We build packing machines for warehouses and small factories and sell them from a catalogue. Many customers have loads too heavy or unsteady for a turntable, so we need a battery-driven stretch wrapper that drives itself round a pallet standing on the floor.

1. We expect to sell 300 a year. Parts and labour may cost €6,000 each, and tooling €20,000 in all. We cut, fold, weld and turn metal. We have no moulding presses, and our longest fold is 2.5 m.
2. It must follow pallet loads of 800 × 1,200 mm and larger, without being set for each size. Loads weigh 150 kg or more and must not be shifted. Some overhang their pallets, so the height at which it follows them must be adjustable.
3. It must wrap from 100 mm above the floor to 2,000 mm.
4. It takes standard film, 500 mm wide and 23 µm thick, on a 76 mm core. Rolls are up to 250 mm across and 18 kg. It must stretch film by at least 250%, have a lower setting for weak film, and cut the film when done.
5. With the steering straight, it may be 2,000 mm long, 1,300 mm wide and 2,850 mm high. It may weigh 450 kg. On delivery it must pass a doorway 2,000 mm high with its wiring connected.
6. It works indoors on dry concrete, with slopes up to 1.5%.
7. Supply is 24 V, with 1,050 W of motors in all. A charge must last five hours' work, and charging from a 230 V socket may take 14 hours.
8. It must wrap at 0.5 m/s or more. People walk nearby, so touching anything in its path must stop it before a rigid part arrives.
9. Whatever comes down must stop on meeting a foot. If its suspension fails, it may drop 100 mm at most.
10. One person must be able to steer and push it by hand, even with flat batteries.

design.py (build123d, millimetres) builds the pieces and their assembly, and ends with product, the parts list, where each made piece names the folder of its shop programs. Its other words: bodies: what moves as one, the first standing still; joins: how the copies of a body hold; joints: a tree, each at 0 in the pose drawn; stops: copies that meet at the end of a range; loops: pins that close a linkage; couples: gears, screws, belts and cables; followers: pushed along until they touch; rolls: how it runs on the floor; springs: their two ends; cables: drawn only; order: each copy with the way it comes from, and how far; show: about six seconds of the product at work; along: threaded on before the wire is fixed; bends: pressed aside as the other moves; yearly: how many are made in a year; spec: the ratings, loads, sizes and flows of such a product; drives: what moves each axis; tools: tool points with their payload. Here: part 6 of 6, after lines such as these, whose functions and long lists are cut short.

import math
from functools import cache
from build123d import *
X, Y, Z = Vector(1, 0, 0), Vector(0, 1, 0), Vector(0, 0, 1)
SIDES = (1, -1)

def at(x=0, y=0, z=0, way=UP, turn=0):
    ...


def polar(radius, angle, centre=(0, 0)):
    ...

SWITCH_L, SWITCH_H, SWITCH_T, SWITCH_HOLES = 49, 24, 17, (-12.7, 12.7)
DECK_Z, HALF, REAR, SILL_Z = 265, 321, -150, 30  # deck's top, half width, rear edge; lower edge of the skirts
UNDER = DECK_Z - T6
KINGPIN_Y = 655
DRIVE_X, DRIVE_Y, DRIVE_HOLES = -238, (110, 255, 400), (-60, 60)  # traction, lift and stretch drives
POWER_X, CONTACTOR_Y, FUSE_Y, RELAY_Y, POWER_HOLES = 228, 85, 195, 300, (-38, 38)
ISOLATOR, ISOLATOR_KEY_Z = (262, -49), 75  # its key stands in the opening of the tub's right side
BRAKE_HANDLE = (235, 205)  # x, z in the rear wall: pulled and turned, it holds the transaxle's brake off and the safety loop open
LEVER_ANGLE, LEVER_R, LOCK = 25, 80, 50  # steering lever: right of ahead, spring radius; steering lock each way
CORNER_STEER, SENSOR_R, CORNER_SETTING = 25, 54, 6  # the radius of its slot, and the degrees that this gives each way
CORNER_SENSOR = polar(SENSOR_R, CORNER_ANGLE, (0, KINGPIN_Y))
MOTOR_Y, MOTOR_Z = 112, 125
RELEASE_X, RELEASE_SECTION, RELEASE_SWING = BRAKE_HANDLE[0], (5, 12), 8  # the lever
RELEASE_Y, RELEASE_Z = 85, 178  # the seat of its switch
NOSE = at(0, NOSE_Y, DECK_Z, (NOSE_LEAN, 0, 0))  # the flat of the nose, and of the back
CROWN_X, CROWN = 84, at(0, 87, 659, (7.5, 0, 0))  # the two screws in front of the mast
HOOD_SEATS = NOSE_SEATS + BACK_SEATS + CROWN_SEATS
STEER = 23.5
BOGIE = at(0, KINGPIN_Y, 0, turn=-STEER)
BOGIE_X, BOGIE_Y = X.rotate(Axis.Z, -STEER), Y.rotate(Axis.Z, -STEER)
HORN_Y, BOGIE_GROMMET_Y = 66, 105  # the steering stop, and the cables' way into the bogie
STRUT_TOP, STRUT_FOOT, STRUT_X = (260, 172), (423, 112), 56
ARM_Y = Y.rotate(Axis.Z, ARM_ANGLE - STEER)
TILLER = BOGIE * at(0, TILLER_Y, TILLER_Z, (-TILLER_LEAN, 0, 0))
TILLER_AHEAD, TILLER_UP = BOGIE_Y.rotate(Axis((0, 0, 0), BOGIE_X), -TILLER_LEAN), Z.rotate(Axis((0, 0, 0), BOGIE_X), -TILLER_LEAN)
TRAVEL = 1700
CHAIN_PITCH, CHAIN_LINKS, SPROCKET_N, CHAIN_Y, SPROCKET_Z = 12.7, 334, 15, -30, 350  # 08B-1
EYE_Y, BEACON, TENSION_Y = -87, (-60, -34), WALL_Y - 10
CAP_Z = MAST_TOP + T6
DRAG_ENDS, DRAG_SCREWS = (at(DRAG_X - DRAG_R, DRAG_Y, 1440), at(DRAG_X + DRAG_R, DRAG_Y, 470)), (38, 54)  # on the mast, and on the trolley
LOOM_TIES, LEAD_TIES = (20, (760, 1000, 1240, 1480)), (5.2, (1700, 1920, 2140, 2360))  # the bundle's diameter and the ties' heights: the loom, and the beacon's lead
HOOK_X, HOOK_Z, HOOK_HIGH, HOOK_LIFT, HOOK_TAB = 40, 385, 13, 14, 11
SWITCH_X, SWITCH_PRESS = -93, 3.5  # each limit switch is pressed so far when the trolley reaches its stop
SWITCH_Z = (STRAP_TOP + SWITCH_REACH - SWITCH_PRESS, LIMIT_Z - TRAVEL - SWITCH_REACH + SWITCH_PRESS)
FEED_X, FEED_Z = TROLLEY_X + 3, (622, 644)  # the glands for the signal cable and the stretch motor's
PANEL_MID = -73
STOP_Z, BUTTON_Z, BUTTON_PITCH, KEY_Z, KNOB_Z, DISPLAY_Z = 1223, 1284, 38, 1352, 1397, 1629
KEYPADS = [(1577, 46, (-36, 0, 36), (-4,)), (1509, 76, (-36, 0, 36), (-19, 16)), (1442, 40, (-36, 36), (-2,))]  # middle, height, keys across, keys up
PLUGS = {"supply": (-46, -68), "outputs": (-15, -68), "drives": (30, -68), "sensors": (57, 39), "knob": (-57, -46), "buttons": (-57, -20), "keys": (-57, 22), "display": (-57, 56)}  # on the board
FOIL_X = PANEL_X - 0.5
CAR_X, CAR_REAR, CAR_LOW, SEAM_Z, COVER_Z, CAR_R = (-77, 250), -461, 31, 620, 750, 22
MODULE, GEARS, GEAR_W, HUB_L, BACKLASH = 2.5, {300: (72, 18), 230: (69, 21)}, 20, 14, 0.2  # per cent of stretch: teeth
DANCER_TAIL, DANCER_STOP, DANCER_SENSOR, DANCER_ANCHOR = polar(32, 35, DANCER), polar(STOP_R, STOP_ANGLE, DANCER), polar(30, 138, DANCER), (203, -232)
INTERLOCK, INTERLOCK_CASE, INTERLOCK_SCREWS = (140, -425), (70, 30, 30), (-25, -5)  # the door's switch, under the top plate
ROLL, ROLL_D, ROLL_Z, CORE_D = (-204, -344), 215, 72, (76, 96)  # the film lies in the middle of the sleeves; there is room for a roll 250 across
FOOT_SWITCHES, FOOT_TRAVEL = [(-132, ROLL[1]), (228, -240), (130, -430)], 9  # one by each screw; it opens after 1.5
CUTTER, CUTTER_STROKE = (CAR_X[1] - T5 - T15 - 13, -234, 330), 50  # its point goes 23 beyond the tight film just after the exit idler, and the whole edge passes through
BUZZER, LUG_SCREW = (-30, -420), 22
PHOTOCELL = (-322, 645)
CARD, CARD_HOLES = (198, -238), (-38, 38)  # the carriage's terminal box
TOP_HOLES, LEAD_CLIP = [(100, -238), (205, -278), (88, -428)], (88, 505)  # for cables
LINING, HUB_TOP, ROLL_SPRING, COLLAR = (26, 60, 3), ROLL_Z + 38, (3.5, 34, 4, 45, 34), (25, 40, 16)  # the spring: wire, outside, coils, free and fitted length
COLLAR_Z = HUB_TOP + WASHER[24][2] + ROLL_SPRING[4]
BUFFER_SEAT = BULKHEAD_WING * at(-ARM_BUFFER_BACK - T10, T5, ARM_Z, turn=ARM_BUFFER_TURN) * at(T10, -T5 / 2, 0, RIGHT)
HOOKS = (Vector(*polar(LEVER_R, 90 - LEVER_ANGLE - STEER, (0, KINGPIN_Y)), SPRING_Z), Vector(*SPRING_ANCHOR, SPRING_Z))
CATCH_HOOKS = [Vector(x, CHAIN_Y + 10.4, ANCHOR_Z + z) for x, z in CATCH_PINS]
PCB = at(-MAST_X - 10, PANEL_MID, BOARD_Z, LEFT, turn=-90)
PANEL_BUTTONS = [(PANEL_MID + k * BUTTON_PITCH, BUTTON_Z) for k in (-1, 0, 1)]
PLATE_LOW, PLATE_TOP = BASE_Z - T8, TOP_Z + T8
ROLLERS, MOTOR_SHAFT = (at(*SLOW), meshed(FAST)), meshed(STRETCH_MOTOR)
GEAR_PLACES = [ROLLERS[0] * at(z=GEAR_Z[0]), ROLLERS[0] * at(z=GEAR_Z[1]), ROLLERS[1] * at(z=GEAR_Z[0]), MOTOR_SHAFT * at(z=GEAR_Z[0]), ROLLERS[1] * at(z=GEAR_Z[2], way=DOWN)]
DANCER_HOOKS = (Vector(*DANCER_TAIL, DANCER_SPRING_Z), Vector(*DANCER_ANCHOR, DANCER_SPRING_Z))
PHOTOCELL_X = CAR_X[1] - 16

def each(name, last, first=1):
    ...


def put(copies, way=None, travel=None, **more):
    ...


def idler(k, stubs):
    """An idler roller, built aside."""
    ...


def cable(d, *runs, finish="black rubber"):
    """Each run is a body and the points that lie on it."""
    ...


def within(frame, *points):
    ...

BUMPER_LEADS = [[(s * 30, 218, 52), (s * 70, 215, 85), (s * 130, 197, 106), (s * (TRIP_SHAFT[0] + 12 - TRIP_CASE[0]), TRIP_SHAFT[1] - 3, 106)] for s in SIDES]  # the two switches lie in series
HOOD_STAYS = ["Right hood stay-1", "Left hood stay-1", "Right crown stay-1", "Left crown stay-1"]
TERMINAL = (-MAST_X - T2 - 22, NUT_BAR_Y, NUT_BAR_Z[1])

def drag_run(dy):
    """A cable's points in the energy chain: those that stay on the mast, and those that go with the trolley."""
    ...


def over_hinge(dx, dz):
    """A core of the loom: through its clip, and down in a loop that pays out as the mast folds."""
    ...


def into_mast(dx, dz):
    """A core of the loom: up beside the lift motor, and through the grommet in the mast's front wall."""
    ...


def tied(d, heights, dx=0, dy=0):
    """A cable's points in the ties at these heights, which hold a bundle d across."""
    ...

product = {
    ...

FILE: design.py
    "followers": [{"joint": "low plunger", "between": ["Lift switch plunger-1", "Foot strap-1"], "toward": 1}, {"joint": "high plunger", "between": ["Lift switch plunger-2", "Limit bracket-1"], "toward": 1},
                  {"joint": "release plunger", "between": ["Release switch plunger-1", "Brake lever-1"], "toward": -1},
                  *({"joint": f"foot plunger {k}", "between": [f"Foot switch plunger-{k}", "Foot plate-1"], "toward": -1} for k in (1, 2, 3))],
    "loops": [{"between": [f"{side} strut rod", "tiller"], "at": list((BOGIE * at(s * STRUT_X, *STRUT_FOOT)).position), "axis": list(BOGIE_X)} for side, s in zip(("right", "left"), SIDES)],
    "couples": [  # the chain is pinned to the anchor; the 230% pair stands out of mesh
        {"follows": "sprocket", "drive": "lift", "ratio": 360 / (SPROCKET_N * CHAIN_PITCH), "between": ["Drive sprocket-1", "Chain anchor-1"], "belt": "Lift chain-1"},
        {"follows": "top sprocket", "drive": "sprocket", "between": ["Top sprocket-1", "Drive sprocket-1"], "belt": "Lift chain-1"},
        {"follows": "slow roller", "drive": "fast roller", "ratio": -GEARS[300][1] / GEARS[300][0], "between": ["Wheel 72-1", "Pinion 18-1"]},
        {"follows": "stretch rotor", "drive": "slow roller", "ratio": -GEARS[300][0] / GEARS[300][1], "between": ["Pinion 18-2", "Wheel 72-1"]}],
    "springs": [{"copy": "Steering spring-1", "from": ["bogie", list(HOOKS[0])], "to": ["chassis", list(HOOKS[1])]},
                {"copy": "Dancer spring-1", "from": ["dancer", list(DANCER_HOOKS[0])], "to": ["carriage", list(DANCER_HOOKS[1])]},
                {"copy": "Catch spring-1", "from": ["catch", list(CATCH_HOOKS[0])], "to": ["carriage", list(CATCH_HOOKS[1])]},
                {"copy": "Brake spring-1", "from": ["film roll", [*ROLL, COLLAR_Z - ROLL_SPRING[4]]], "to": ["carriage", [*ROLL, COLLAR_Z]]}],
    "rolls": {"along": [0, 1, 0], "wheels": [["right wheel", "Rear tyre-1"], ["left wheel", "Rear tyre-2"]]},  # the front wheels roll too, along the way that they are steered
    "drives": [
        *({"joint": name, "by": ["Transaxle-1", shaft], "rated": 17, "peak": 45, "speed": 690, "brake": True} for name, shaft in zip(("right wheel", "left wheel"), each("Half shaft", 2))),
        {"joint": "lift", "by": ["Lift motor-1", "Lift shaft-1"], "rated": 1100, "peak": 2200, "speed": 67, "brake": True},
        # The motor drives the slow roller's wheel, and through it the fast roller at its own speed: 1.57 m/s of film. Stretching 500 x 23 um by 300% asks 5 to 7.6 Nm.
        {"joint": "fast roller", "by": ["Stretch motor-1", "Stretch shaft-1"], "rated": 8, "peak": 16, "speed": 2250},
        {"joint": "cutter", "by": ["Solenoid-1", "Plunger-1"], "rated": 6, "peak": 15, "speed": 400}],
    "tools": [{"on": "Roll spindle-1", "at": [*ROLL, ROLL_Z + 250], "payload_kg": 18}],
    # Supply: two 12 V batteries in series give 24 V; the keyed isolator in their minus lead makes everything dead.
    # The fuse box's 80 A fuse feeds two contactors in series, which feed the three drives (16 mm2, 48 A, 109 A peak in all):
    #   traction drive to the transaxle (21 A, 55 A peak); lift drive to the lift motor and its encoder (9 A, 18 A peak); stretch drive to the carriage's motor (18 A, 36 A peak; 4 mm2, 45 A plug).
    # Its 15 A fuse takes the charger's 10 A. Its 5 A fuse gives the control 24 V, which goes first up the feed cable to the main switch, and from there to the board (5 V, 0.5 A from a converter)
    #   and down the trunk cable to the safety relay and its contacts: with the main switch off, the contactors are out and nothing draws current.
    # In the safety relay's two-channel loop lie the three foot switches, the brake lever's switch, the charger's inhibit contact, the emergency stop, both bumper switches and the door switch, all closed at rest:
    #   a broken core stops the machine, and it can't be started while the brake handle holds the brake off.
    #   The relay's four contacts pass: 1, the first contactor's coil; 2, the second's, and the drives' enable inputs; 3, the plus of both brake coils (1 A and 0.5 A); 4, the cutter's plus (1.7 A).
    #   A drive only switches its brake's minus, so a stop lets both brakes fall whatever the drives do or the rolling machine feeds back.
    #   The contactors' mirror contacts lie in the relay's feedback loop: if one has welded, the other still opens, and the relay won't reset.
    #   To get clear, four-pole buttons bridge a tripped guard only while they are held: the tiller's reverse button the bumper switches, the panel's blue "up" button the foot switches.
    #   Two poles bridge the two channels, the third signals the board, and the fourth sets its drive's creep input for that direction. With no power, the brake handle frees the wheels.
    # The traction drive is set to wrap at 0.6 m/s, from which it stops within the bumper's stroke. Its higher speeds, to 1.5 m/s, are unlocked only for a fenced floor;
    #   the corner sensor, on its slow input, then holds corners to 0.7 m/s. It ramps at 0.6 m/s2 up and 1.2 down. The lift creeps at 17 mm/s over its last 150 mm.
    # Board inputs: corner sensor, the door switch's signal contact, a tap on the first channel behind the foot switches (they come first in it), both lift switches, lift encoder,
    #   tiller buttons, the relay's signal contact, keypads and buttons; analogue: dancer sensor and tension knob.
    # Board outputs: speed and direction of each drive, beacon, buzzer, cutter solenoid, relay reset, display. Leads that run together are drawn as one cable
    "cables": [
        cable(9, ("chassis", (-125, 248, 497.6), (-125, 310, 503), (-125, 372, 497.6))),
        cable(9, ("chassis", (152, 221, 497.6), (190, 221, 490), (224, 214, 420), (228, 212, 313)), finish="red rubber"),
        cable(9, ("chassis", (228, 178, 313), (228, 174, 360), (228, 142, 395), (228, 106, 380), (228, 102, 343)), finish="red rubber"),
        cable(9, ("chassis", (228, 68, 343), (228, 68, 354), (201, 68, 382), (174, 68, 354), (174, 68, 343)), finish="red rubber"),
        cable(9, ("chassis", (174, 102, 343), (168, 104, 378), (125, 112, 388), (60, 112, 348), (-60, 110, 322), (-130, 114, 335), (-175, 104, 375), (-203, 90, 360), (-207, 88, 309)), finish="red rubber"),
        cable(9, ("chassis", (152, 399, 497.6), (195, 395, 500), (215, 300, 490), (250, 100, 460), (262, -15, 425), (ISOLATOR[0], ISOLATOR[1] + 17, DECK_Z + 108))),
        cable(9, ("chassis", (ISOLATOR[0], ISOLATOR[1] - 17, DECK_Z + 108), (245, -62, 425), (190, 0, 430), (150, 85, 400), (60, 108, 330), (-60, 110, 308), (-128, 122, 322), (-178, 120, 385), (-203, 104, 370), (-207, 102, 309))),
        cable(5, ("chassis", *((RELEASE_X, y, BRAKE_HANDLE[1]) for y in (REAR + 40, 0, RELEASE_Y)))),  # the brake's Bowden cable, and its wire
        cable(1.5, ("chassis", (RELEASE_X, RELEASE_Y, BRAKE_HANDLE[1])), ("brake lever", (RELEASE_X, MOTOR_Y - RELEASE_SECTION[1] / 2, BRAKE_HANDLE[1])), finish="steel"),
        cable(4, ("chassis", (RELEASE_X - 8.5, 70, RELEASE_Z), (200, 68, 181), (150, 66, 203), (126, 66, 245), (126, 66, 285), (130, 100, 322), (152, 124, 320), (186, 146, 314), (190, 225, 314), (194, 266, 314), (POWER_X - 22.5, 280, 314))),
        *(cable(6, ("chassis", (-207, y + d, 309), (-207 + x, y + d + 10, 350), (-207 + x, y + d + 135, 350), (-207, y + d + 145, 309)), finish=finish)
          for y, first in zip(DRIVE_Y, (-36, 8)) for d, x, finish in ((first, -14, "red rubber"), (first + 10, 14, "black rubber"))),
        cable(10, ("chassis", (-207, 126, 309), (-200, 122, 350), (-160, 90, 350), (-130, 70, 300), (-130, 70, 245), (-95, 90, 205), (0, 112, 200), (55, 112, 198), (80, 112, 175))),
        cable(5, ("chassis", (POWER_X - 22.5, 290, 307), (188, 225, 307), (182, 146, 307), (152, 123, 311), (136, 100, 312), (134, 74, 285), (134, 74, 245), (154, 84, 208), (200, 108, 200), (214, MOTOR_Y, MOTOR_Z + 42))),  # to the transaxle's brake
        cable(4, ("chassis", (228, 283, 353), (218, 268, 440), (180, 254, 520), (90, 248, 530), (-16, 234, 528), *over_hinge(9, -4)), ("mast", (-84, 62, 470), (-78, 92, 560), (-60, 75, 598))),  # to the lift's brake
        cable(8, ("chassis", (-207, 285, 309), (-204, 280, 420), (-180, 262, 515), (-110, 240, 535), *over_hinge(6, 4)), ("mast", (-90, 58, 470), (-86, 80, 520), (-64, 79, 556))),
        cable(8, ("chassis", (-207, 435, 309), (-215, 420, 420), (-180, 330, 525), (-110, 252, 546), *over_hinge(-1, 8)),
              ("mast", *into_mast(-5, 6), (-76, -16, 660), *tied(*LOOM_TIES, 0, 5), (-61, -26, 1556), (-62, -56, 1562), (-62, -74, 1520), *within(DRAG_ENDS[0], (0, 6, 30)), *drag_run(6)[0]),
              ("carriage", *drag_run(6)[1], (76, -72, 590), (67, -82, 634), *((FEED_X, y, FEED_Z[1]) for y in (-110, -145, -190, -218)), (85, -236, 644), (135, -232, 644), (CARD[0] - 29, -232, 644))),
        cable(10, ("chassis", (228, 283, 353), (225, 275, 440), (185, 262, 520), (90, 258, 535), (-20, 240, 532), *over_hinge(2, -5)),
              ("mast", *into_mast(6, 2), (-66, -30, 650), *tied(LOOM_TIES[0], LOOM_TIES[1][:3], 0, -5), (-68, -36, 1305), (-92, -55, 1324), (-120, -55, 1324), (-142, -50, 1352), (-128, -48, TERMINAL[2] - 10))),
        cable(4, ("chassis", (228, 178, 313), (240, 186, 400), (190, 196, 520), (90, 215, 545), (-10, 222, 540), *over_hinge(-8, 2)),
              ("mast", *into_mast(-8, -2), (-80, -22, 660), *tied(LOOM_TIES[0], LOOM_TIES[1][:3], 6.5, 1.5), (-68, -22, 1308), (-94, -45, 1326), (-120, -45, 1326), (-136, -32, 1352), (-130, -30, TERMINAL[2] - 10)), finish="red rubber"),
        cable(8, ("mast", (-128, -68, TERMINAL[2] - 10), (-142, -66, 1362), (-120, -55, 1335), (-92, -55, 1335), (-70, -34, 1385), *tied(LOOM_TIES[0], LOOM_TIES[1][3:], 0, -5), (-68, -38, 1568), (-66, -70, 1578), (-62, -86, 1530), *within(DRAG_ENDS[0], (0, -6, 30)), *drag_run(-6)[0]),
              ("carriage", *drag_run(-6)[1], (77, -82, 575), (68, -88, 612), *((FEED_X, y, FEED_Z[0] + dz) for y, dz in ((-110, 0), (-145, 0), (-190, 2), (-218, 7))), (85, -231, 632), (135, -226, 631), (CARD[0] - 29, -228, 632))),
        *(cable(6, ("mast", (TERMINAL[0], TERMINAL[1] + y, TERMINAL[2]), (TERMINAL[0] - 22, TERMINAL[1] + y, TERMINAL[2] + 10), *within(PCB, (*PLUGS[plug], 36), (*PLUGS[plug], 10)))) for plug, y in (("outputs", -8), ("drives", 0), ("sensors", 8))),
        cable(6, ("chassis", (228, 212, 313), (245, 205, 400), (195, 205, 525), (90, 230, 550), (-14, 230, 542), *over_hinge(-6, -5)),
              ("mast", *into_mast(0, -7), (-80, -30, 650), *tied(LOOM_TIES[0], LOOM_TIES[1][:1], -6.5, 1), (-80, -48, 860), (-100, -70, 900), (-118, -72, 900), (-136, -68, 916))),
        cable(5, ("chassis", (248, 272, 320), (262, 240, 322), (266, 150, 320), (253, 105, 315))),
        cable(5, ("chassis", (228, 56, 310), (218, 40, 310), (184, 40, 310), (174, 56, 310))),

        cable(5, ("chassis", (208, 272, 300), (192, 220, 300), (186, 146, 300), (155, 124, 298), (0, 106, 290), (-165, 126, 300), (-184, 140, 298), (-196, 148, 290))),
        *(cable(5, ("chassis", (-250, y + 50, 285), (-250, y + 72, 290), (-250, y + 95, 285))) for y in DRIVE_Y[:2]),
        cable(4, ("chassis", (*CORNER_SENSOR, UNDER - 22), *((*polar(SENSOR_R, a, (0, KINGPIN_Y)), 218) for a in (42, 21, 0)), (85, 652, 220), (112, 678, 224), (125, 690, 245), (125, 690, 275), (160, 668, 286), (225, 634, 284), (256, 605, 284),
                  (258, 520, 282), (225, 450, 280), (205, 380, 285), (215, 329, 300))),
        cable(8, ("chassis", (228, 317, 353), (205, 360, 380), (200, 445, 305), (165, 496, 300), (100, 494, 318), (45, 503, 357), (-20, 560, 354), (-66, 624, 352), (-75, 654, 310), (-75, 655, 272), (-75, 655, 235)),
              ("bogie", *within(BOGIE, (-62, 50, 222), (-36, 95, 215), (0, BOGIE_GROMMET_Y, 182), (0, BOGIE_GROMMET_Y, 155), (0, 135, 135), (0, 230, 135), (0, 300, 125))),
              ("tiller", *within(TILLER, (0, -5, -22), (0, 42, -18), (0, 64, 15), (0, 65, 60), (0, 62, 690), (0, 55, 728)))),
        cable(4, ("tiller", *within(TILLER, (8, 56, 728), (16, 56, 752), (8, 56, 776)))),
        cable(4, ("chassis", (228, 317, 353), (212, 362, 384), (207, 447, 300), (168, 500, 292), (104, 501, 314), (50, 507, 356), (-14, 564, 352), (-59, 626, 351), (-68, 654, 310), (-68, 655, 272), (-68, 655, 235)),
              ("bogie", *within(BOGIE, (-62, 50, 229), (-34, 95, 223), (7, BOGIE_GROMMET_Y, 186), (7, BOGIE_GROMMET_Y, 155), (8, 135, 135), (12, 190, 120), (14, 215, 70), *BUMPER_LEADS[0]))),
        cable(4, ("bogie", *within(BOGIE, *((x, y + 6, z) for x, y, z in BUMPER_LEADS[0][::-1] + BUMPER_LEADS[1])))),
        cable(5, ("mast", *within(PCB, (PLUGS["outputs"][0] - 10, PLUGS["outputs"][1], 10), (PLUGS["outputs"][0] - 10, PLUGS["outputs"][1], 24)), (-146, -50, 1410), (-140, -50, 1360), (-118, -52, 1336), (-96, -52, 1338), (-78, -30, 1395),
                  *tied(LOOM_TIES[0], LOOM_TIES[1][3:], -6.5), *tied(*LEAD_TIES), (-58, -30, 2418), (*BEACON, CAP_Z - 18))),
        *(cable(4, ("panel", (FOIL_X + depth, y, z), (FOIL_X + depth + 12, y + 10, z + 4), (-158, -14, z + 20)), ("mast", *end))  # each loops by the hinge
          for end, y, z, depth in ((((-150, -14, 1380), (TERMINAL[0], TERMINAL[1] + 26, TERMINAL[2])), PANEL_MID, STOP_Z, 47), (((-152, -16, 1396), (TERMINAL[0], TERMINAL[1] + 26, TERMINAL[2] + 5)), PANEL_MID, KEY_Z, 44),
                                   (((-148, -12, 1368), (TERMINAL[0], TERMINAL[1] + 26, TERMINAL[2] - 5)), *PANEL_BUTTONS[2], 30),
                                   *((within(PCB, (*PLUGS[plug], 32), (*PLUGS[plug], 10)), *rest) for plug, *rest in (
                                       ("supply", PANEL_MID, KEY_Z, 44), *(("buttons", y, z, 30) for y, z in PANEL_BUTTONS), ("knob", PANEL_MID, KNOB_Z, 16), ("display", PANEL_MID, DISPLAY_Z, 14), *(("keys", PANEL_MID + 18, pad[0], 0) for pad in KEYPADS))))),
        cable(8, ("carriage", (CARD[0] - 17, CARD[1], 667), (165, -238, 698), (115, -238, 690), (102, -242, 650), (100, -242, 600), (100, -226.3, 535), (100, -226.3, 490), (84, -236, 430), (43, -252, 400))),
        cable(4, ("carriage", (CARD[0] - 29, -246, 630), (125, -246, 634), (106, -237, 630), (104, -234, 600), (116, -226, 540), (116, -226, 110), (150, -225, 70), (186, -245, 54), (FOOT_SWITCHES[1][0] - 8, -244, 56))),
        cable(4, ("carriage", (FOOT_SWITCHES[1][0], -248, 56), (215, -268, 48), (190, -296, 45), (180, -340, 45), (150, -392, 48), (FOOT_SWITCHES[2][0], -422, 56))),
        cable(4, ("carriage", (FOOT_SWITCHES[2][0] - 8, -430, 56), (90, -420, 46), (20, -408, 45), (-40, -385, 45), (-100, -356, 48), (FOOT_SWITCHES[0][0] + 8, ROLL[1], 56))),
        cable(4, ("carriage", (205, -255, 640), (205, -272, 638), (205, -278, 620), (205, -278, 595), (222, -255, 500), (CUTTER[0], CUTTER[1] - 10, 380), (CUTTER[0], CUTTER[1] - 10, CUTTER[2] + 15))),
        cable(4, ("carriage", (190, -255, 650), (186, -290, 668), (*DANCER_SENSOR, PLATE_TOP + 44), (*DANCER_SENSOR, PLATE_TOP + 22))),
        cable(4, ("carriage", (196, -255, 650), (192, -295, 648), (194, -318, 645), (PHOTOCELL_X - 30, *PHOTOCELL))),
        cable(4, ("carriage", (222, -255, 628), (224, -290, 626), (208, -345, 626), (170, -385, 630), (104, -422, 636), (*TOP_HOLES[2], 622), (90, -427, 602), (INTERLOCK[0] - INTERLOCK_CASE[0] / 2, INTERLOCK[1], 594))),
        cable(4, ("carriage", (*CARD, 659), (190, -236, 715), (20, -236, 735), (-55, -300, 735), (-55, -400, 730), (*BUZZER, COVER_Z - 12))),
        *(cable(3, ("carriage", (CARD[0] - 29, -223, 626), (120, -221, 623), (0, -221, 624), (-45, -226, 626), (-FEED_X + dx, -216, 627), (-68, y, 620), *((-67, y, h) for h in (590, 540, 480, 420) if h > z + 25), (SWITCH_X + SWITCH_L / 2, y, z + 6)))
          for dx, y, z in zip((2, -2), (-187, -198), SWITCH_Z))],
    "order": [
        put(["Deck-1"]), put(["Rear tunnel-1", "Front tunnel-1"], -Z, 80),
        {"group": "axle bracket 1", "steps": [
            put(["Axle bracket-1"]), put(each("Axle nut", 2), Z, 80),]},
        put(["@axle bracket 1"], -Z, 90),
        {"group": "axle bracket 2", "steps": [
            put(["Axle bracket-2"]), put(each("Axle nut", 4, 3), Z, 80),]},
        put(["@axle bracket 2"], -Z, 90), put(["Drive box-1"], -Z, 260),
        {"group": "bulkhead", "steps": [
            put(["Bulkhead-1"]), put(["Buffer seat-1"], BUFFER_SEAT.z_axis.direction, 120),]},
        put(["@bulkhead"], -Z, 200), put(["Release lug-1"], -Z, 260),
        put(["Right skirt-1"], X, 60), put(["Left skirt-1"], -X, 60),
        put(["Right corner skirt-1"], X, 120), put(["Left corner skirt-1"], -X, 120), put(["Right fender-1"], X, 120), put(["Left fender-1"], -X, 120), put(["Head tube-1"], Z, 100),
        put(["Nose plate-1"], -Z, 70),
        {"group": "nose bracket", "steps": [
            put(["Nose bracket-1"]), put([*each("Hood nut", 6), "Nose stay-1"], -NOSE.y_axis.direction, 70),]},
        put(["@nose bracket"], Y, 80), put([*each("Mast cheek", 2), *each("Battery rail", 2)], Z, 490), put(each("Gusset", 2), Z, 490), put(each("Mast stop", 2), Y, 40),
        put(["Right hood stay-1"], X, 60), put(["Left hood stay-1"], -X, 60), put(each("Hood nut", 8, 7), (0, 0.9988, -0.0499), 20), put(HOOD_STAYS[2:], Y, 40), put(each("Hood nut", 10, 9), CROWN.z_axis.direction, 60),
        put(["Tub-1"], path=[Z * 70, -Y * 60, Z * 450]),
        put(each("Tub screw", 8), Z, 40), put([*each("Deck grommet", 4), "Steering buffer-1", "Anchor post-1"], Z, 60), put(["Corner sensor-1"], -Z, 60), put(["Corner sensor nut-1"], Z, 40),
        put(["Arm buffer-1"], BUFFER_SEAT.z_axis.direction, 120), put(["Release switch-1", "Release switch plunger-1"], path=[-Y * 30, -Z * 200]),
        put(["Earth washer-1"], -X, 60), put(["Anchor lock-1"], -Z, 40), put(["Earth bolt-1"], -X, 40), put(["Anchor bolt-1"], -Z, 40), put(["Earth nut-1"], X, 20), put(["Brake handle-1"], -Y, 60), put(["Brake handle nut-1"], Y, 60),
        put(["Transaxle-1", *each("Half shaft", 2), "Brake lever-1"], -Z, 220), put(each("Axle lock", 4), -Z, 160), put(each("Axle bolt", 4), -Z, 160), put(["Wheel key-1"], -Z, 30),
        put(["Wheel key-2"], Z, 30), put(["Rear rim-1", "Rear tyre-1"], X, 120), put(["Rear rim-2", "Rear tyre-2"], -X, 120), put(["Hub washer-1"], X, 40), put(["Hub washer-2"], -X, 40),
        put(["Hub lock-1"], X, 40), put(["Hub lock-2"], -X, 40), put(["Hub bolt-1"], X, 40), put(["Hub bolt-2"], -X, 40), put(["Kingpin cup-1", "Kingpin cone-1"], -Z, 60),
        put(["Kingpin cup-2", "Kingpin cone-2"], Z, 60),
        {"group": "bogie", "steps": [
            put(["Bogie cheek-1"]), put(["Kingpin-1", "Steering horn-1"], -BOGIE_X, 60), put(["Bogie top-1"], -BOGIE_X, 60), put(["Bogie cheek-2"], -BOGIE_X, 60),
            put(["Cross arm-1"], BOGIE_X, 700), put(["Strut pin-1"], BOGIE_X, 140), put(["Arm post-1"], Z, 140), put(each("Post gusset", 2), BOGIE_X, 120), put(["Front axle-1"], BOGIE_X, 360), put(["Guard-1"], BOGIE_X, 200),
            put(["Guard-2"], -BOGIE_X, 200), put(each("Guard top", 2), Z, 40), put(["Deck grommet-5"], Z, 40),
            put(["Axle collar-1"], BOGIE_X, 150), put(["Axle collar-2"], -BOGIE_X, 150), put(each("Axle collar screw", 2), BOGIE_Y, 20),
            put(["Front rim-1", "Front tyre-1", "Front bearing sleeve-1"], path=[BOGIE_X * 63, -Z * 200]), put(["Front rim-2", "Front tyre-2", "Front bearing sleeve-2"], path=[-BOGIE_X * 63, -Z * 200]),
            put(["Wheel shim-1"], BOGIE_X, 20), put(["Wheel shim-2"], -BOGIE_X, 20), put(["Wheel circlip-1"], BOGIE_X, 20), put(["Wheel circlip-2"], -BOGIE_X, 20),
            {"group": "bumper", "steps": [
                put(["Bumper spring-1"]), put(["Bumper rubber-1"], BOGIE_Y, 520),]},
            put(["@bumper"], BOGIE_Y, 380), put(each("Bumper lever", 2), Z, 80), put(each("Bumper screw", 4), BOGIE_X, 40), put(each("Bumper screw", 8, 5), -BOGIE_X, 40),
            put(each("Bumper nut", 2), path=[-BOGIE_X * 15, -BOGIE_Y * 40, -Z * 120]), put(each("Bumper nut", 4, 3), -BOGIE_X, 20), put(each("Bumper nut", 8, 5), BOGIE_X, 20),
            {"group": "right bumper switch", "steps": [
                put(["Right switch housing-1"]), put(["Bumper switch-1", "Bumper switch arm-1"], -Z, 60), put(each("Bumper switch screw", 2), Z, 40), put(each("Bumper switch nut", 2), -Z, 40),]},
            put(["@right bumper switch"], Z, 80),
            {"group": "left bumper switch", "steps": [
                put(["Left switch housing-1"]), put(["Bumper switch-2", "Bumper switch arm-2"], -Z, 60), put(each("Bumper switch screw", 4, 3), Z, 40), put(each("Bumper switch nut", 4, 3), -Z, 40),]},
            put(["@left bumper switch"], Z, 80), put(each("Housing screw", 4), Z, 40), put(each("Rest nut", 2), BOGIE_Y, 40), put(each("Rest screw", 2), BOGIE_Y, 50),]},
        put(["@bogie"], -Z, 340),
        {"group": "steering lever", "steps": [
            put(["Steering lever-1"]), put(["Lever post-1"], Z, 40), put(["Lever lock-1"], -Z, 40), put(["Lever bolt-1"], -Z, 40),]},
        put(["Counterweight-1"], Z, 200), put(each("Weight lock", 2), Z, 40), put(each("Weight bolt", 2), Z, 100), put(["@steering lever"], Z, 60), put(["Kingpin washer-1"], Z, 60), put(["Kingpin nut-1"], Z, 60), put(["Steering spring-1"], Z, 200),
        {"group": "feeler arm", "steps": [
            put(["Inner arm-1"]), put(["Arm flange-1"], -BOGIE_X, 40), put(["Crank plate-1"], ARM_Y, 40), put(["Crank cover-1"], Z, 90), put(["Outer arm-1"], -ARM_Y, 60),
            put(["Crank plate-2"], -ARM_Y, 40), put(["Feeler block-1"], Z, 70), put(["Clamp plate-1"], ARM_Y, 30), put(each("Clamp screw", 4), ARM_Y, 30),]},
        put(["@feeler arm"], path=[BOGIE_X * 200]),
        *(put([f"{piece}-{k}"], path=[BOGIE_X * 27, *way]) for piece in ("Arm lock", "Arm bolt") for k, way in ((1, [-Z * 200]), (2, [BOGIE_Y * 60, Z * 200]))),
        {"group": "feeler", "steps": [
            put(["Feeler spindle-1"]), put(["Feeler rim-1", "Feeler tyre-1"], -Z, 120), put(["Feeler circlip-1"], -Z, 40),]},
        put(["@feeler"], -Z, 220), put(["Clamp knob-1"], ARM_Y, 50), put(["Spindle knob-1"], Z, 50),
        {"group": "mast", "steps": [
            put(["Mast shell-1"]), put([*each("Panel nut bar", 3), *each("Charger nut bar", 2)], X, 240), put(["Cable hanger-1"], X, 240),
            {"group": "mast side", "steps": [
                put(["Mast side-1"]), put(["Catch rack-1", "Low rack-1"], -X, 60),]},
            put(["@mast side"], X, 40),
            put(each("Mast rail", 2), Z, 2200), put(["Pivot pad-1"], path=[-X * 60, -Y * 200]), put(["Pivot pad-2"], path=[X * 60, -Y * 200]), put(["Chain fence-1"], -Y, 200), put(each("Cap lug", 2), Z, 40),
            put([*each("Loom tie", 4), *each("Lead tie", 4)], -X, 10), put(["Mast grommet-1"], Y, 40), put(each("Mast grommet", 3, 2), -X, 40), put(["Lift motor-1", "Lift shaft-1"], Y, 80),
            put(each("Gearbox lock", 4), -Y, 200), put(each("Gearbox screw", 4), -Y, 200), put(["Sprocket key-1"], X, 20),
            {"group": "trolley", "steps": [
                put(["Trolley web-1"]), put(each("Trolley side", 2), -Y, 80), put(["Trolley face-1"], -Y, 40), put(["Trolley ledge-1"], Z, 60), put(["Anchor arm-1"], Y, 40), put(["Catch plate-1"], Y, 40),
                put(["Trolley hanger-1"], X, 40), put(["Catch stop-1", "Catch anchor pin-1"], Y, 40),
                {"group": "catch", "steps": [
                    put(["Chain anchor-1"]), put(["Catch pin-1"], Y, 30),]},
                put(["@catch"], Y, 40), put(["Catch pivot-1", "Catch spring-1"], Y, 40), put(["Energy chain end-1"], X, 40), put(each("Hanger screw", 4, 3), -Y, 20),
                put(each("Guide stud", 2), X, 40), put(each("Guide stud", 4, 3), -X, 40), put(each("Guide stud", 8, 5), -Y, 40), put(each("Guide screw", 2), -X, 30), put(each("Guide screw", 4, 3), X, 30),
                put([*each("Guide screw", 8, 5), *each("Cable gland", 2)], Y, 30),
                put(["Lift switch-1", "Lift switch plunger-1"], Y, 20), put(["Lift switch-2", "Lift switch plunger-2"], Y, 20), put(each("Lift switch screw", 4), Y, 28),
                {"group": "guide roller 1", "steps": [
                    put(["Guide roller-1"]), put(["Guide bearing inner ring-1", "Guide bearing outer ring-1"], X, 30),]},
                put(["@guide roller 1"], X, 40),
                {"group": "guide roller 2", "steps": [
                    put(["Guide roller-2"]), put(["Guide bearing inner ring-2", "Guide bearing outer ring-2"], X, 30),]},
                put(["@guide roller 2"], X, 40),
                {"group": "guide roller 3", "steps": [
                    put(["Guide roller-3"]), put(["Guide bearing inner ring-3", "Guide bearing outer ring-3"], -X, 30),]},
                put(["@guide roller 3"], -X, 40),
                {"group": "guide roller 4", "steps": [
                    put(["Guide roller-4"]), put(["Guide bearing inner ring-4", "Guide bearing outer ring-4"], -X, 30),]},
                put(["@guide roller 4"], -X, 40),
                {"group": "guide roller 5", "steps": [
                    put(["Guide roller-5"]), put(["Guide bearing inner ring-5", "Guide bearing outer ring-5"], -Y, 30),]},
                put(["@guide roller 5"], -Y, 40),
                {"group": "guide roller 6", "steps": [
                    put(["Guide roller-6"]), put(["Guide bearing inner ring-6", "Guide bearing outer ring-6"], -Y, 30),]},
                put(["@guide roller 6"], -Y, 40),
                {"group": "guide roller 7", "steps": [
                    put(["Guide roller-7"]), put(["Guide bearing inner ring-7", "Guide bearing outer ring-7"], -Y, 30),]},
                put(["@guide roller 7"], -Y, 40),
                {"group": "guide roller 8", "steps": [
                    put(["Guide roller-8"]), put(["Guide bearing inner ring-8", "Guide bearing outer ring-8"], -Y, 30),]},
                put(["@guide roller 8"], -Y, 40), put(each("Guide circlip", 2), X, 40), put(each("Guide circlip", 4, 3), -X, 40), put(each("Guide circlip", 8, 5), -Y, 40),]},
            # The trolley goes in with its studs' screws loose. Pushed to each end of the mast in turn, it has them set and clamped before the chain, strip and cap go on.
            put(["@trolley"], -Z, 440), put(["Drive sprocket-1"], path=[-Y * 40, -Z * 130]), put(["Sprocket screw-1"], X, 30), put(["Sprocket screw-2"], -Z, 90),
            {"group": "top sprocket", "steps": [
                put(["Tension bar-1"]), put(["Top sprocket-1", "Top sprocket hub-1"], -Y, 40), put(["Top sprocket lock-1"], -Y, 40), put(["Top sprocket bolt-1"], -Y, 60),]},
            put(["@top sprocket"], Z, 130), put(["Lift chain-1"], in_place="threaded"),  # its connecting links are fitted through the hatch
            put(["Hatch cover-1"], Y, 40), put(each("Hatch screw", 4), Y, 40), put(["Energy chain-1"], in_place="threaded"), put(each("Hanger screw", 2), -Y, 160),
            {"group": "strip", "steps": [
                put(["Centre strip-1"]), put(each("Strip nut", 2), Y, 40),]},
            put(["@strip"], Z, 2200), put(["Foot strap-1"], path=[-Y * 2, -Z * 100]), put([*each("Strap screw", 2), *each("Lip screw", 2)], -Y, 40),
            put(each("Lip nut", 2), path=[Y * 30, -Z * 60]),
            {"group": "cap", "steps": [
                put(["Mast cap-1"]), put(["Strip lug-1"], -Z, 40), put(["Eye bolt-1"], Z, 40), put(each("Lift buffer", 2), -Z, 40), put(["Eye nut-1"], -Z, 40),
                put(["Beacon base-1", "Beacon lens-1", "Beacon top-1"], Z, 40), put(["Beacon nut-1"], -Z, 40),]},
            put(["@cap"], Z, 60), put(each("Cap screw", 6), Z, 40), put(each("Strip screw", 2), -Y, 40), put(["Tension lock-1", *each("Jack screw", 2)], Z, 40),
            put(["Tension bolt-1"], Z, 60), put(["Limit bracket-1"], -Y, 40), put(each("Limit screw", 2), -Y, 40),
            {"group": "panel back", "steps": [
                put(["Panel plate-1"]), put(["Box lug-1"], -X, 30), put([*each("Fixed hinge leaf", 2), *each("Moving hinge leaf", 2)], Y, 40), put(each("Standoff", 8), X, 30), put(["Panel gasket-1"], -X, 50),
                put(["Control board-1"], -X, 40), put(each("Board screw", 8), -X, 40),]},
            put(["@panel back"], -X, 40), put([*each("Panel screw", 4), "Terminal block-1"], -X, 40), put(each("Terminal screw", 2), -X, 40),
            {"group": "control box", "steps": [
                put(["Control box-1"]), put(each("Panel lug", 2), Z, 30), put(each("Hinge nut", 6), -Y, 20), put(["Panel foil-1"], -X, 30),
                put(["Program keypad-1", "Cycle keypad-1", "Carriage keypad-1", "Display-1", "Stop disc-1"], -X, 30),
                put(["Emergency stop-1", "Main switch-1", "Panel button-1", *each("Blue button", 2), "Tension knob-1"], -X, 70), put([*each("Panel nut", 5), "Knob nut-1"], X, 100),]},
            put(["@control box"], -X, 120), put(each("Hinge screw", 6), Y, 40), put(["Box screw-1"], -Y, 40),
            {"group": "charger", "steps": [
                put(["Charger cover-1"]), put(["Charger lid-1"], Z, 20), put(["Charger-1"], X, 60), put(each("Charger screw", 2), -Y, 40), put(each("Charger screw", 4, 3), Y, 40),]},
            put(["@charger"], -X, 60), put(each("Charger cover screw", 4), -X, 40),]},
        put(each("Cheek shim", 2), -Y, 200), put(["@mast"], -Y, 320), put(["Pivot bush-1"], X, 40), put(["Pivot bush-2"], -X, 40), put(["Pivot washer-1", "Lock washer-1"], X, 40),
        put(["Pivot washer-2", "Lock washer-2"], -X, 40), put(["Pivot bolt-1", "Lock bolt-1"], X, 50), put(["Pivot bolt-2", "Lock bolt-2"], -X, 50),
        put([*each("Motor drive", 3), *each("Contactor", 2), "Main fuse-1", "Safety relay-1", "Isolator-1", *each("Battery", 2)], Z, 260), put([*each("Deck screw", 16), *each("Cable lug", 4)], Z, 40),
        put(each("Terminal lock", 4), Z, 40), put(each("Terminal bolt", 4), Z, 40), put(each("Rod nut", 2), Z, 260),
        {"group": "battery clamp", "steps": [
            put(["Battery clamp-1"]), put(["Loom clip-1"], -X, 30), put(["Loom screw-1"], -X, 30), put(["Loom nut-1"], X, 20),]},
        put(["@battery clamp"], Z, 60), put(each("Battery rod", 2), Z, 260),
        put(each("Battery nut", 2), Z, 40), put(["Hood-1"], path=[Z * 200, Y * 260, Z * 300]), *(put([f"Hood screw-{k + 1}"], seat.z_axis.direction, 20) for k, seat in enumerate(HOOD_SEATS)),
        {"group": "film carriage", "steps": [
            put(["Base plate-1"]), put(["Carriage wall-1", "Latch post-1"], Z, 60), put(["Frame block-1", *each("Dowel block", 2)], Z, 50), put([*each("Carriage hook", 2), "Carriage lug-1"], Y, 40),
            put(["Block screw-1"], -X, 40), put(["Dancer stop-1", "Base post-1", "Door stop-1", "Dancer bush-1", "Brake lining-1", *each("Plate dowel", 2)], Z, 40), put(["Roll spindle-1"], Z, 40),
            *(put([f"Foot switch-{k}", f"Foot switch plunger-{k}"], Z, 40) for k in (1, 2, 3)),
            put(["Spindle lock-1"], -Z, 40), put(["Lead clip-1"], -Y, 40), put(["Spindle screw-1", "Post screw-1"], -Z, 40), put(["Clip screw-1"], -Y, 40),
            {"group": "cutter", "steps": [
                put(["Solenoid-1", "Plunger-1"]), put(["Blade-1"], X, 30), put(["Blade screw-1"], X, 40), put(["Blade guard-1"], X, 30), put(["Blade guard-2"], -X, 30), put(each("Guard screw", 2), -X, 30),]},
            put(["@cutter"], path=[-X * 45, Z * 340]), put(each("Solenoid screw", 2), X, 14),
            {"group": "dancer", "steps": [
                put(["Dancer bar-1"]), put(["Dancer arm-1"], -Z, 40), put(["Dancer arm-2"], Z, 40), idler(3, each("Dancer stub", 2)),
                put(["@idler 3"], X, 60), put(["Dancer screw-1"], -Z, 40), put(["Dancer screw-2", "Tail post-1"], Z, 40), put(["Tail screw-1"], -Z, 40), put(["Dancer spacer-1"], -Z, 40),
                put(["Dancer spacer-2"], Z, 40),]},
            put(["@dancer"], path=[Z * 11, -Y * 66, X * 120]), put(["Dancer spring-1"], Z, 30),
            idler(1, each("Idler stub", 2)), idler(2, each("Idler stub", 4, 3)),
            put(["@idler 1", "@idler 2", *each("Bearing housing", 2)], Z, 600), put([*each("Housing bolt", 6), "Idler screw-1", "Idler screw-3"], -Z, 30),
            {"group": "foot plate", "steps": [
                put(["Foot plate-1"]), put(each("Foot nut", 3), Z, 20),]},
            put(["@foot plate"], -Z, 30), put(each("Foot screw", 3), Z, 40),
            *({"group": f"roller {k}", "steps": [
                put([f"Roller tube-{k}"]), put([f"Lower journal-{k}"], -Z, 30), put([f"Drive journal-{k}"], Z, 30), put([f"Roller sleeve-{k}"], Z, 700),
                put([f"Roller bearing {ring} ring-{k}" for ring in ("inner", "outer")], -Z, 30), put([f"Roller bearing {ring} ring-{k + 2}" for ring in ("inner", "outer")], Z, 170)]} for k in (1, 2)),
            put(["@roller 1", "@roller 2"], Z, 600), put(each("Wave washer", 2), Z, 160),
            {"group": "top plate", "steps": [
                put(["Top plate-1"]), put([*each("Cover lug", 3), "Photocell lug-1"], Z, 50), put([*each("Bearing housing", 4, 3), "Dancer bush-2", "Door switch-1"], -Z, 40), put(each("Housing bolt", 12, 7), Z, 40),
                put(each("Door switch screw", 2), -Z, 50), put(["Photocell-1"], -X, 40), put([*each("Top grommet", 3), "Dancer sensor-1"], Z, 40), put(["Stretch motor-1", "Stretch shaft-1"], -Z, 80),
                put(each("Motor screw", 4), Z, 40), put(["Junction box-1"], Z, 40), put(each("Junction screw", 2), Z, 40),]},
            put(["@top plate"], Z, 400), put([*each("Top plate screw", 3), "Latch post screw-1", "Idler screw-2", "Idler screw-4"], Z, 40),
            *(put([key], place.x_axis.direction, 20) for key, place in zip((*each("Gear key", 2), "Motor key-1"), (*ROLLERS, MOTOR_SHAFT))),
            {"group": "wheel 72", "steps": [
                put(["Wheel hub-1"]), put(["Wheel 72-1"], Z, 40), put(each("Wheel screw", 4), Z, 40),]},
            {"group": "wheel 69", "steps": [
                put(["Wheel hub-2"]), put(["Wheel 69-1"], Z, 40), put(each("Wheel screw", 8, 5), Z, 40),]},
            put(["@wheel 72"], Z, 120), put(each("Pinion 18", 2), Z, 120), put(["Pinion 21-1"], Z, 80), put(["@wheel 69"], Z, 80),
            *(put([f"Gear screw-{k + 1}"], place.y_axis.direction, 20) for k, place in enumerate(GEAR_PLACES)),
            {"group": "door", "steps": [
                put(["Door-1"]), put(["Door lug-1"], -Z, 40), put(["Door lug-2", "Key lug-1"], Z, 40), put(["Door key-1"], Z, 40), put(each("Key screw", 2), Z, 40), put(["Pane-1"], Y, 60),
                put(each("Pane screw", 6), -Y, 40), put(each("Pane nut", 6), Y, 40), put(["Latch body-1", "Latch handle-1"], -Y, 40), put(["Latch nut-1"], Y, 40),]},
            put(["Hinge washer-1"], -Y, 40), put(["@door"], -Y, 80), put(["Hinge pin-1"], path=[Z * 40, Y * 65, -X * 60]), put(["Hinge pin-2"], path=[-Z * 40, Y * 65, -X * 60]),
            put(["Latch tongue-1"], path=[Y * 17.5, X * 200]), put(["Tongue screw-1"], path=[Y * 12, -X * 200, Y * 50, -X * 100]),
            {"group": "cover", "steps": [
                put(["Cover band-1"]), put(["Cover top-1"], Y, 260), put(each("Cover lug", 5, 4), Z, 40), put(["Sight glass-1"], X, 20), put(each("Sight screw", 2), -X, 40),
                put(["Buzzer-1"], Z, 40), put(each("Sight nut", 2), X, 20), put(["Buzzer nut-1"], -Z, 20),
                {"group": "cover cap", "steps": [
                    put(["Cap band-1"]), put(["Cap top-1"], Y, 140),]},
                put(["@cover cap"], Z, 80), put(["Cover screw-4"], -X, 40), put(["Cover screw-5"], X, 40),]},
            put(["@cover"], Z, 150), put(["Cover screw-1"], -X, 40), put(["Cover screw-2"], -Y, 40), put(["Cover screw-3"], X, 40),
            {"group": "lower hub", "steps": [
                put(["Lower hub-1"]), put(["Hub ring-1"], Z, 40),]},
            put(["@lower hub"], Z, 480), put(["Brake washer-1"], Z, 480), put(["Brake spring-1"], Z, 480), put(["Brake collar-1"], Z, 480), put(["Collar screw-1"], X, 20),
            put(["Upper hub-1"], Z, 80), put(["Spindle circlip-1"], Z, 40),]},
        put(["@film carriage"], path=[Z * HOOK_LIFT, -Y * 100]), put(each("Carriage lock", 2), Z, 160), put(each("Carriage bolt", 2), Z, 180), put(["Film core-1", "Film-1"], Z, 480),
        {"group": "tiller", "steps": [
            put(["Tiller stem-1"]), put(["Tiller back-1"], -TILLER_AHEAD, 40), put(["Right fork-1"], BOGIE_X, 60), put(["Left fork-1"], -BOGIE_X, 60), put(["Tiller cap-1"], TILLER_UP, 30),
            put(["Tiller loop-1"], BOGIE_X, 40), put(["Tiller loop-2"], -BOGIE_X, 40), put(["Strut pin-2"], BOGIE_X, 140), put(each("Drive button", 2), TILLER_AHEAD, 50),
            put(each("Drive button nut", 2), -TILLER_AHEAD, 60), put(["Tiller cover-1"], -TILLER_AHEAD, 40), put(each("Tiller screw", 2), BOGIE_X, 40),
            put(each("Tiller screw", 4, 3), -BOGIE_X, 40),]},
        put(["@tiller"], TILLER_AHEAD, 100), put(each("Tiller washer", 2), Z, 60), put(["Tiller pin-1"], BOGIE_X, 100), put(["Tiller circlip-1"], -BOGIE_X, 40),
        put(["Strut tube-1", "Strut rod-1"], BOGIE_X, 30), put(["Strut tube-2", "Strut rod-2"], -BOGIE_X, 30), put(["Strut circlip-1", "Strut circlip-3"], BOGIE_X, 20),
        put(["Strut circlip-2", "Strut circlip-4"], -BOGIE_X, 20),
    ],
    "show": [{"move": {"roll": 500, "lift": 900, "fast roller": 1440, "film roll": 200, "entry idler": 720, "exit idler": 1440, "dancer": 15, "feeler": -180, "steering": 20}, "seconds": 2.5},
             {"move": {"roll": 1000, "lift": TRAVEL, "fast roller": 2880, "film roll": 400, "entry idler": 1440, "exit idler": 2880, "dancer": 20, "feeler": -360, "steering": STEER - LOCK}, "seconds": 2},
             {"move": {"roll": 1500, "lift": 0, "fast roller": 4320, "film roll": 600, "entry idler": 2160, "exit idler": 4320, "dancer": 0, "feeler": -540, "steering": 0}, "seconds": 2.5},
             {"move": {"cutter": CUTTER_STROKE}, "seconds": 0.2}, {"move": {"cutter": 0}, "seconds": 0.2}],
    "spec": {"grams": 350000, "volts": 24, "watts": 1050, "run_hours": 5},  # the mass is an estimate, with batteries and film
}
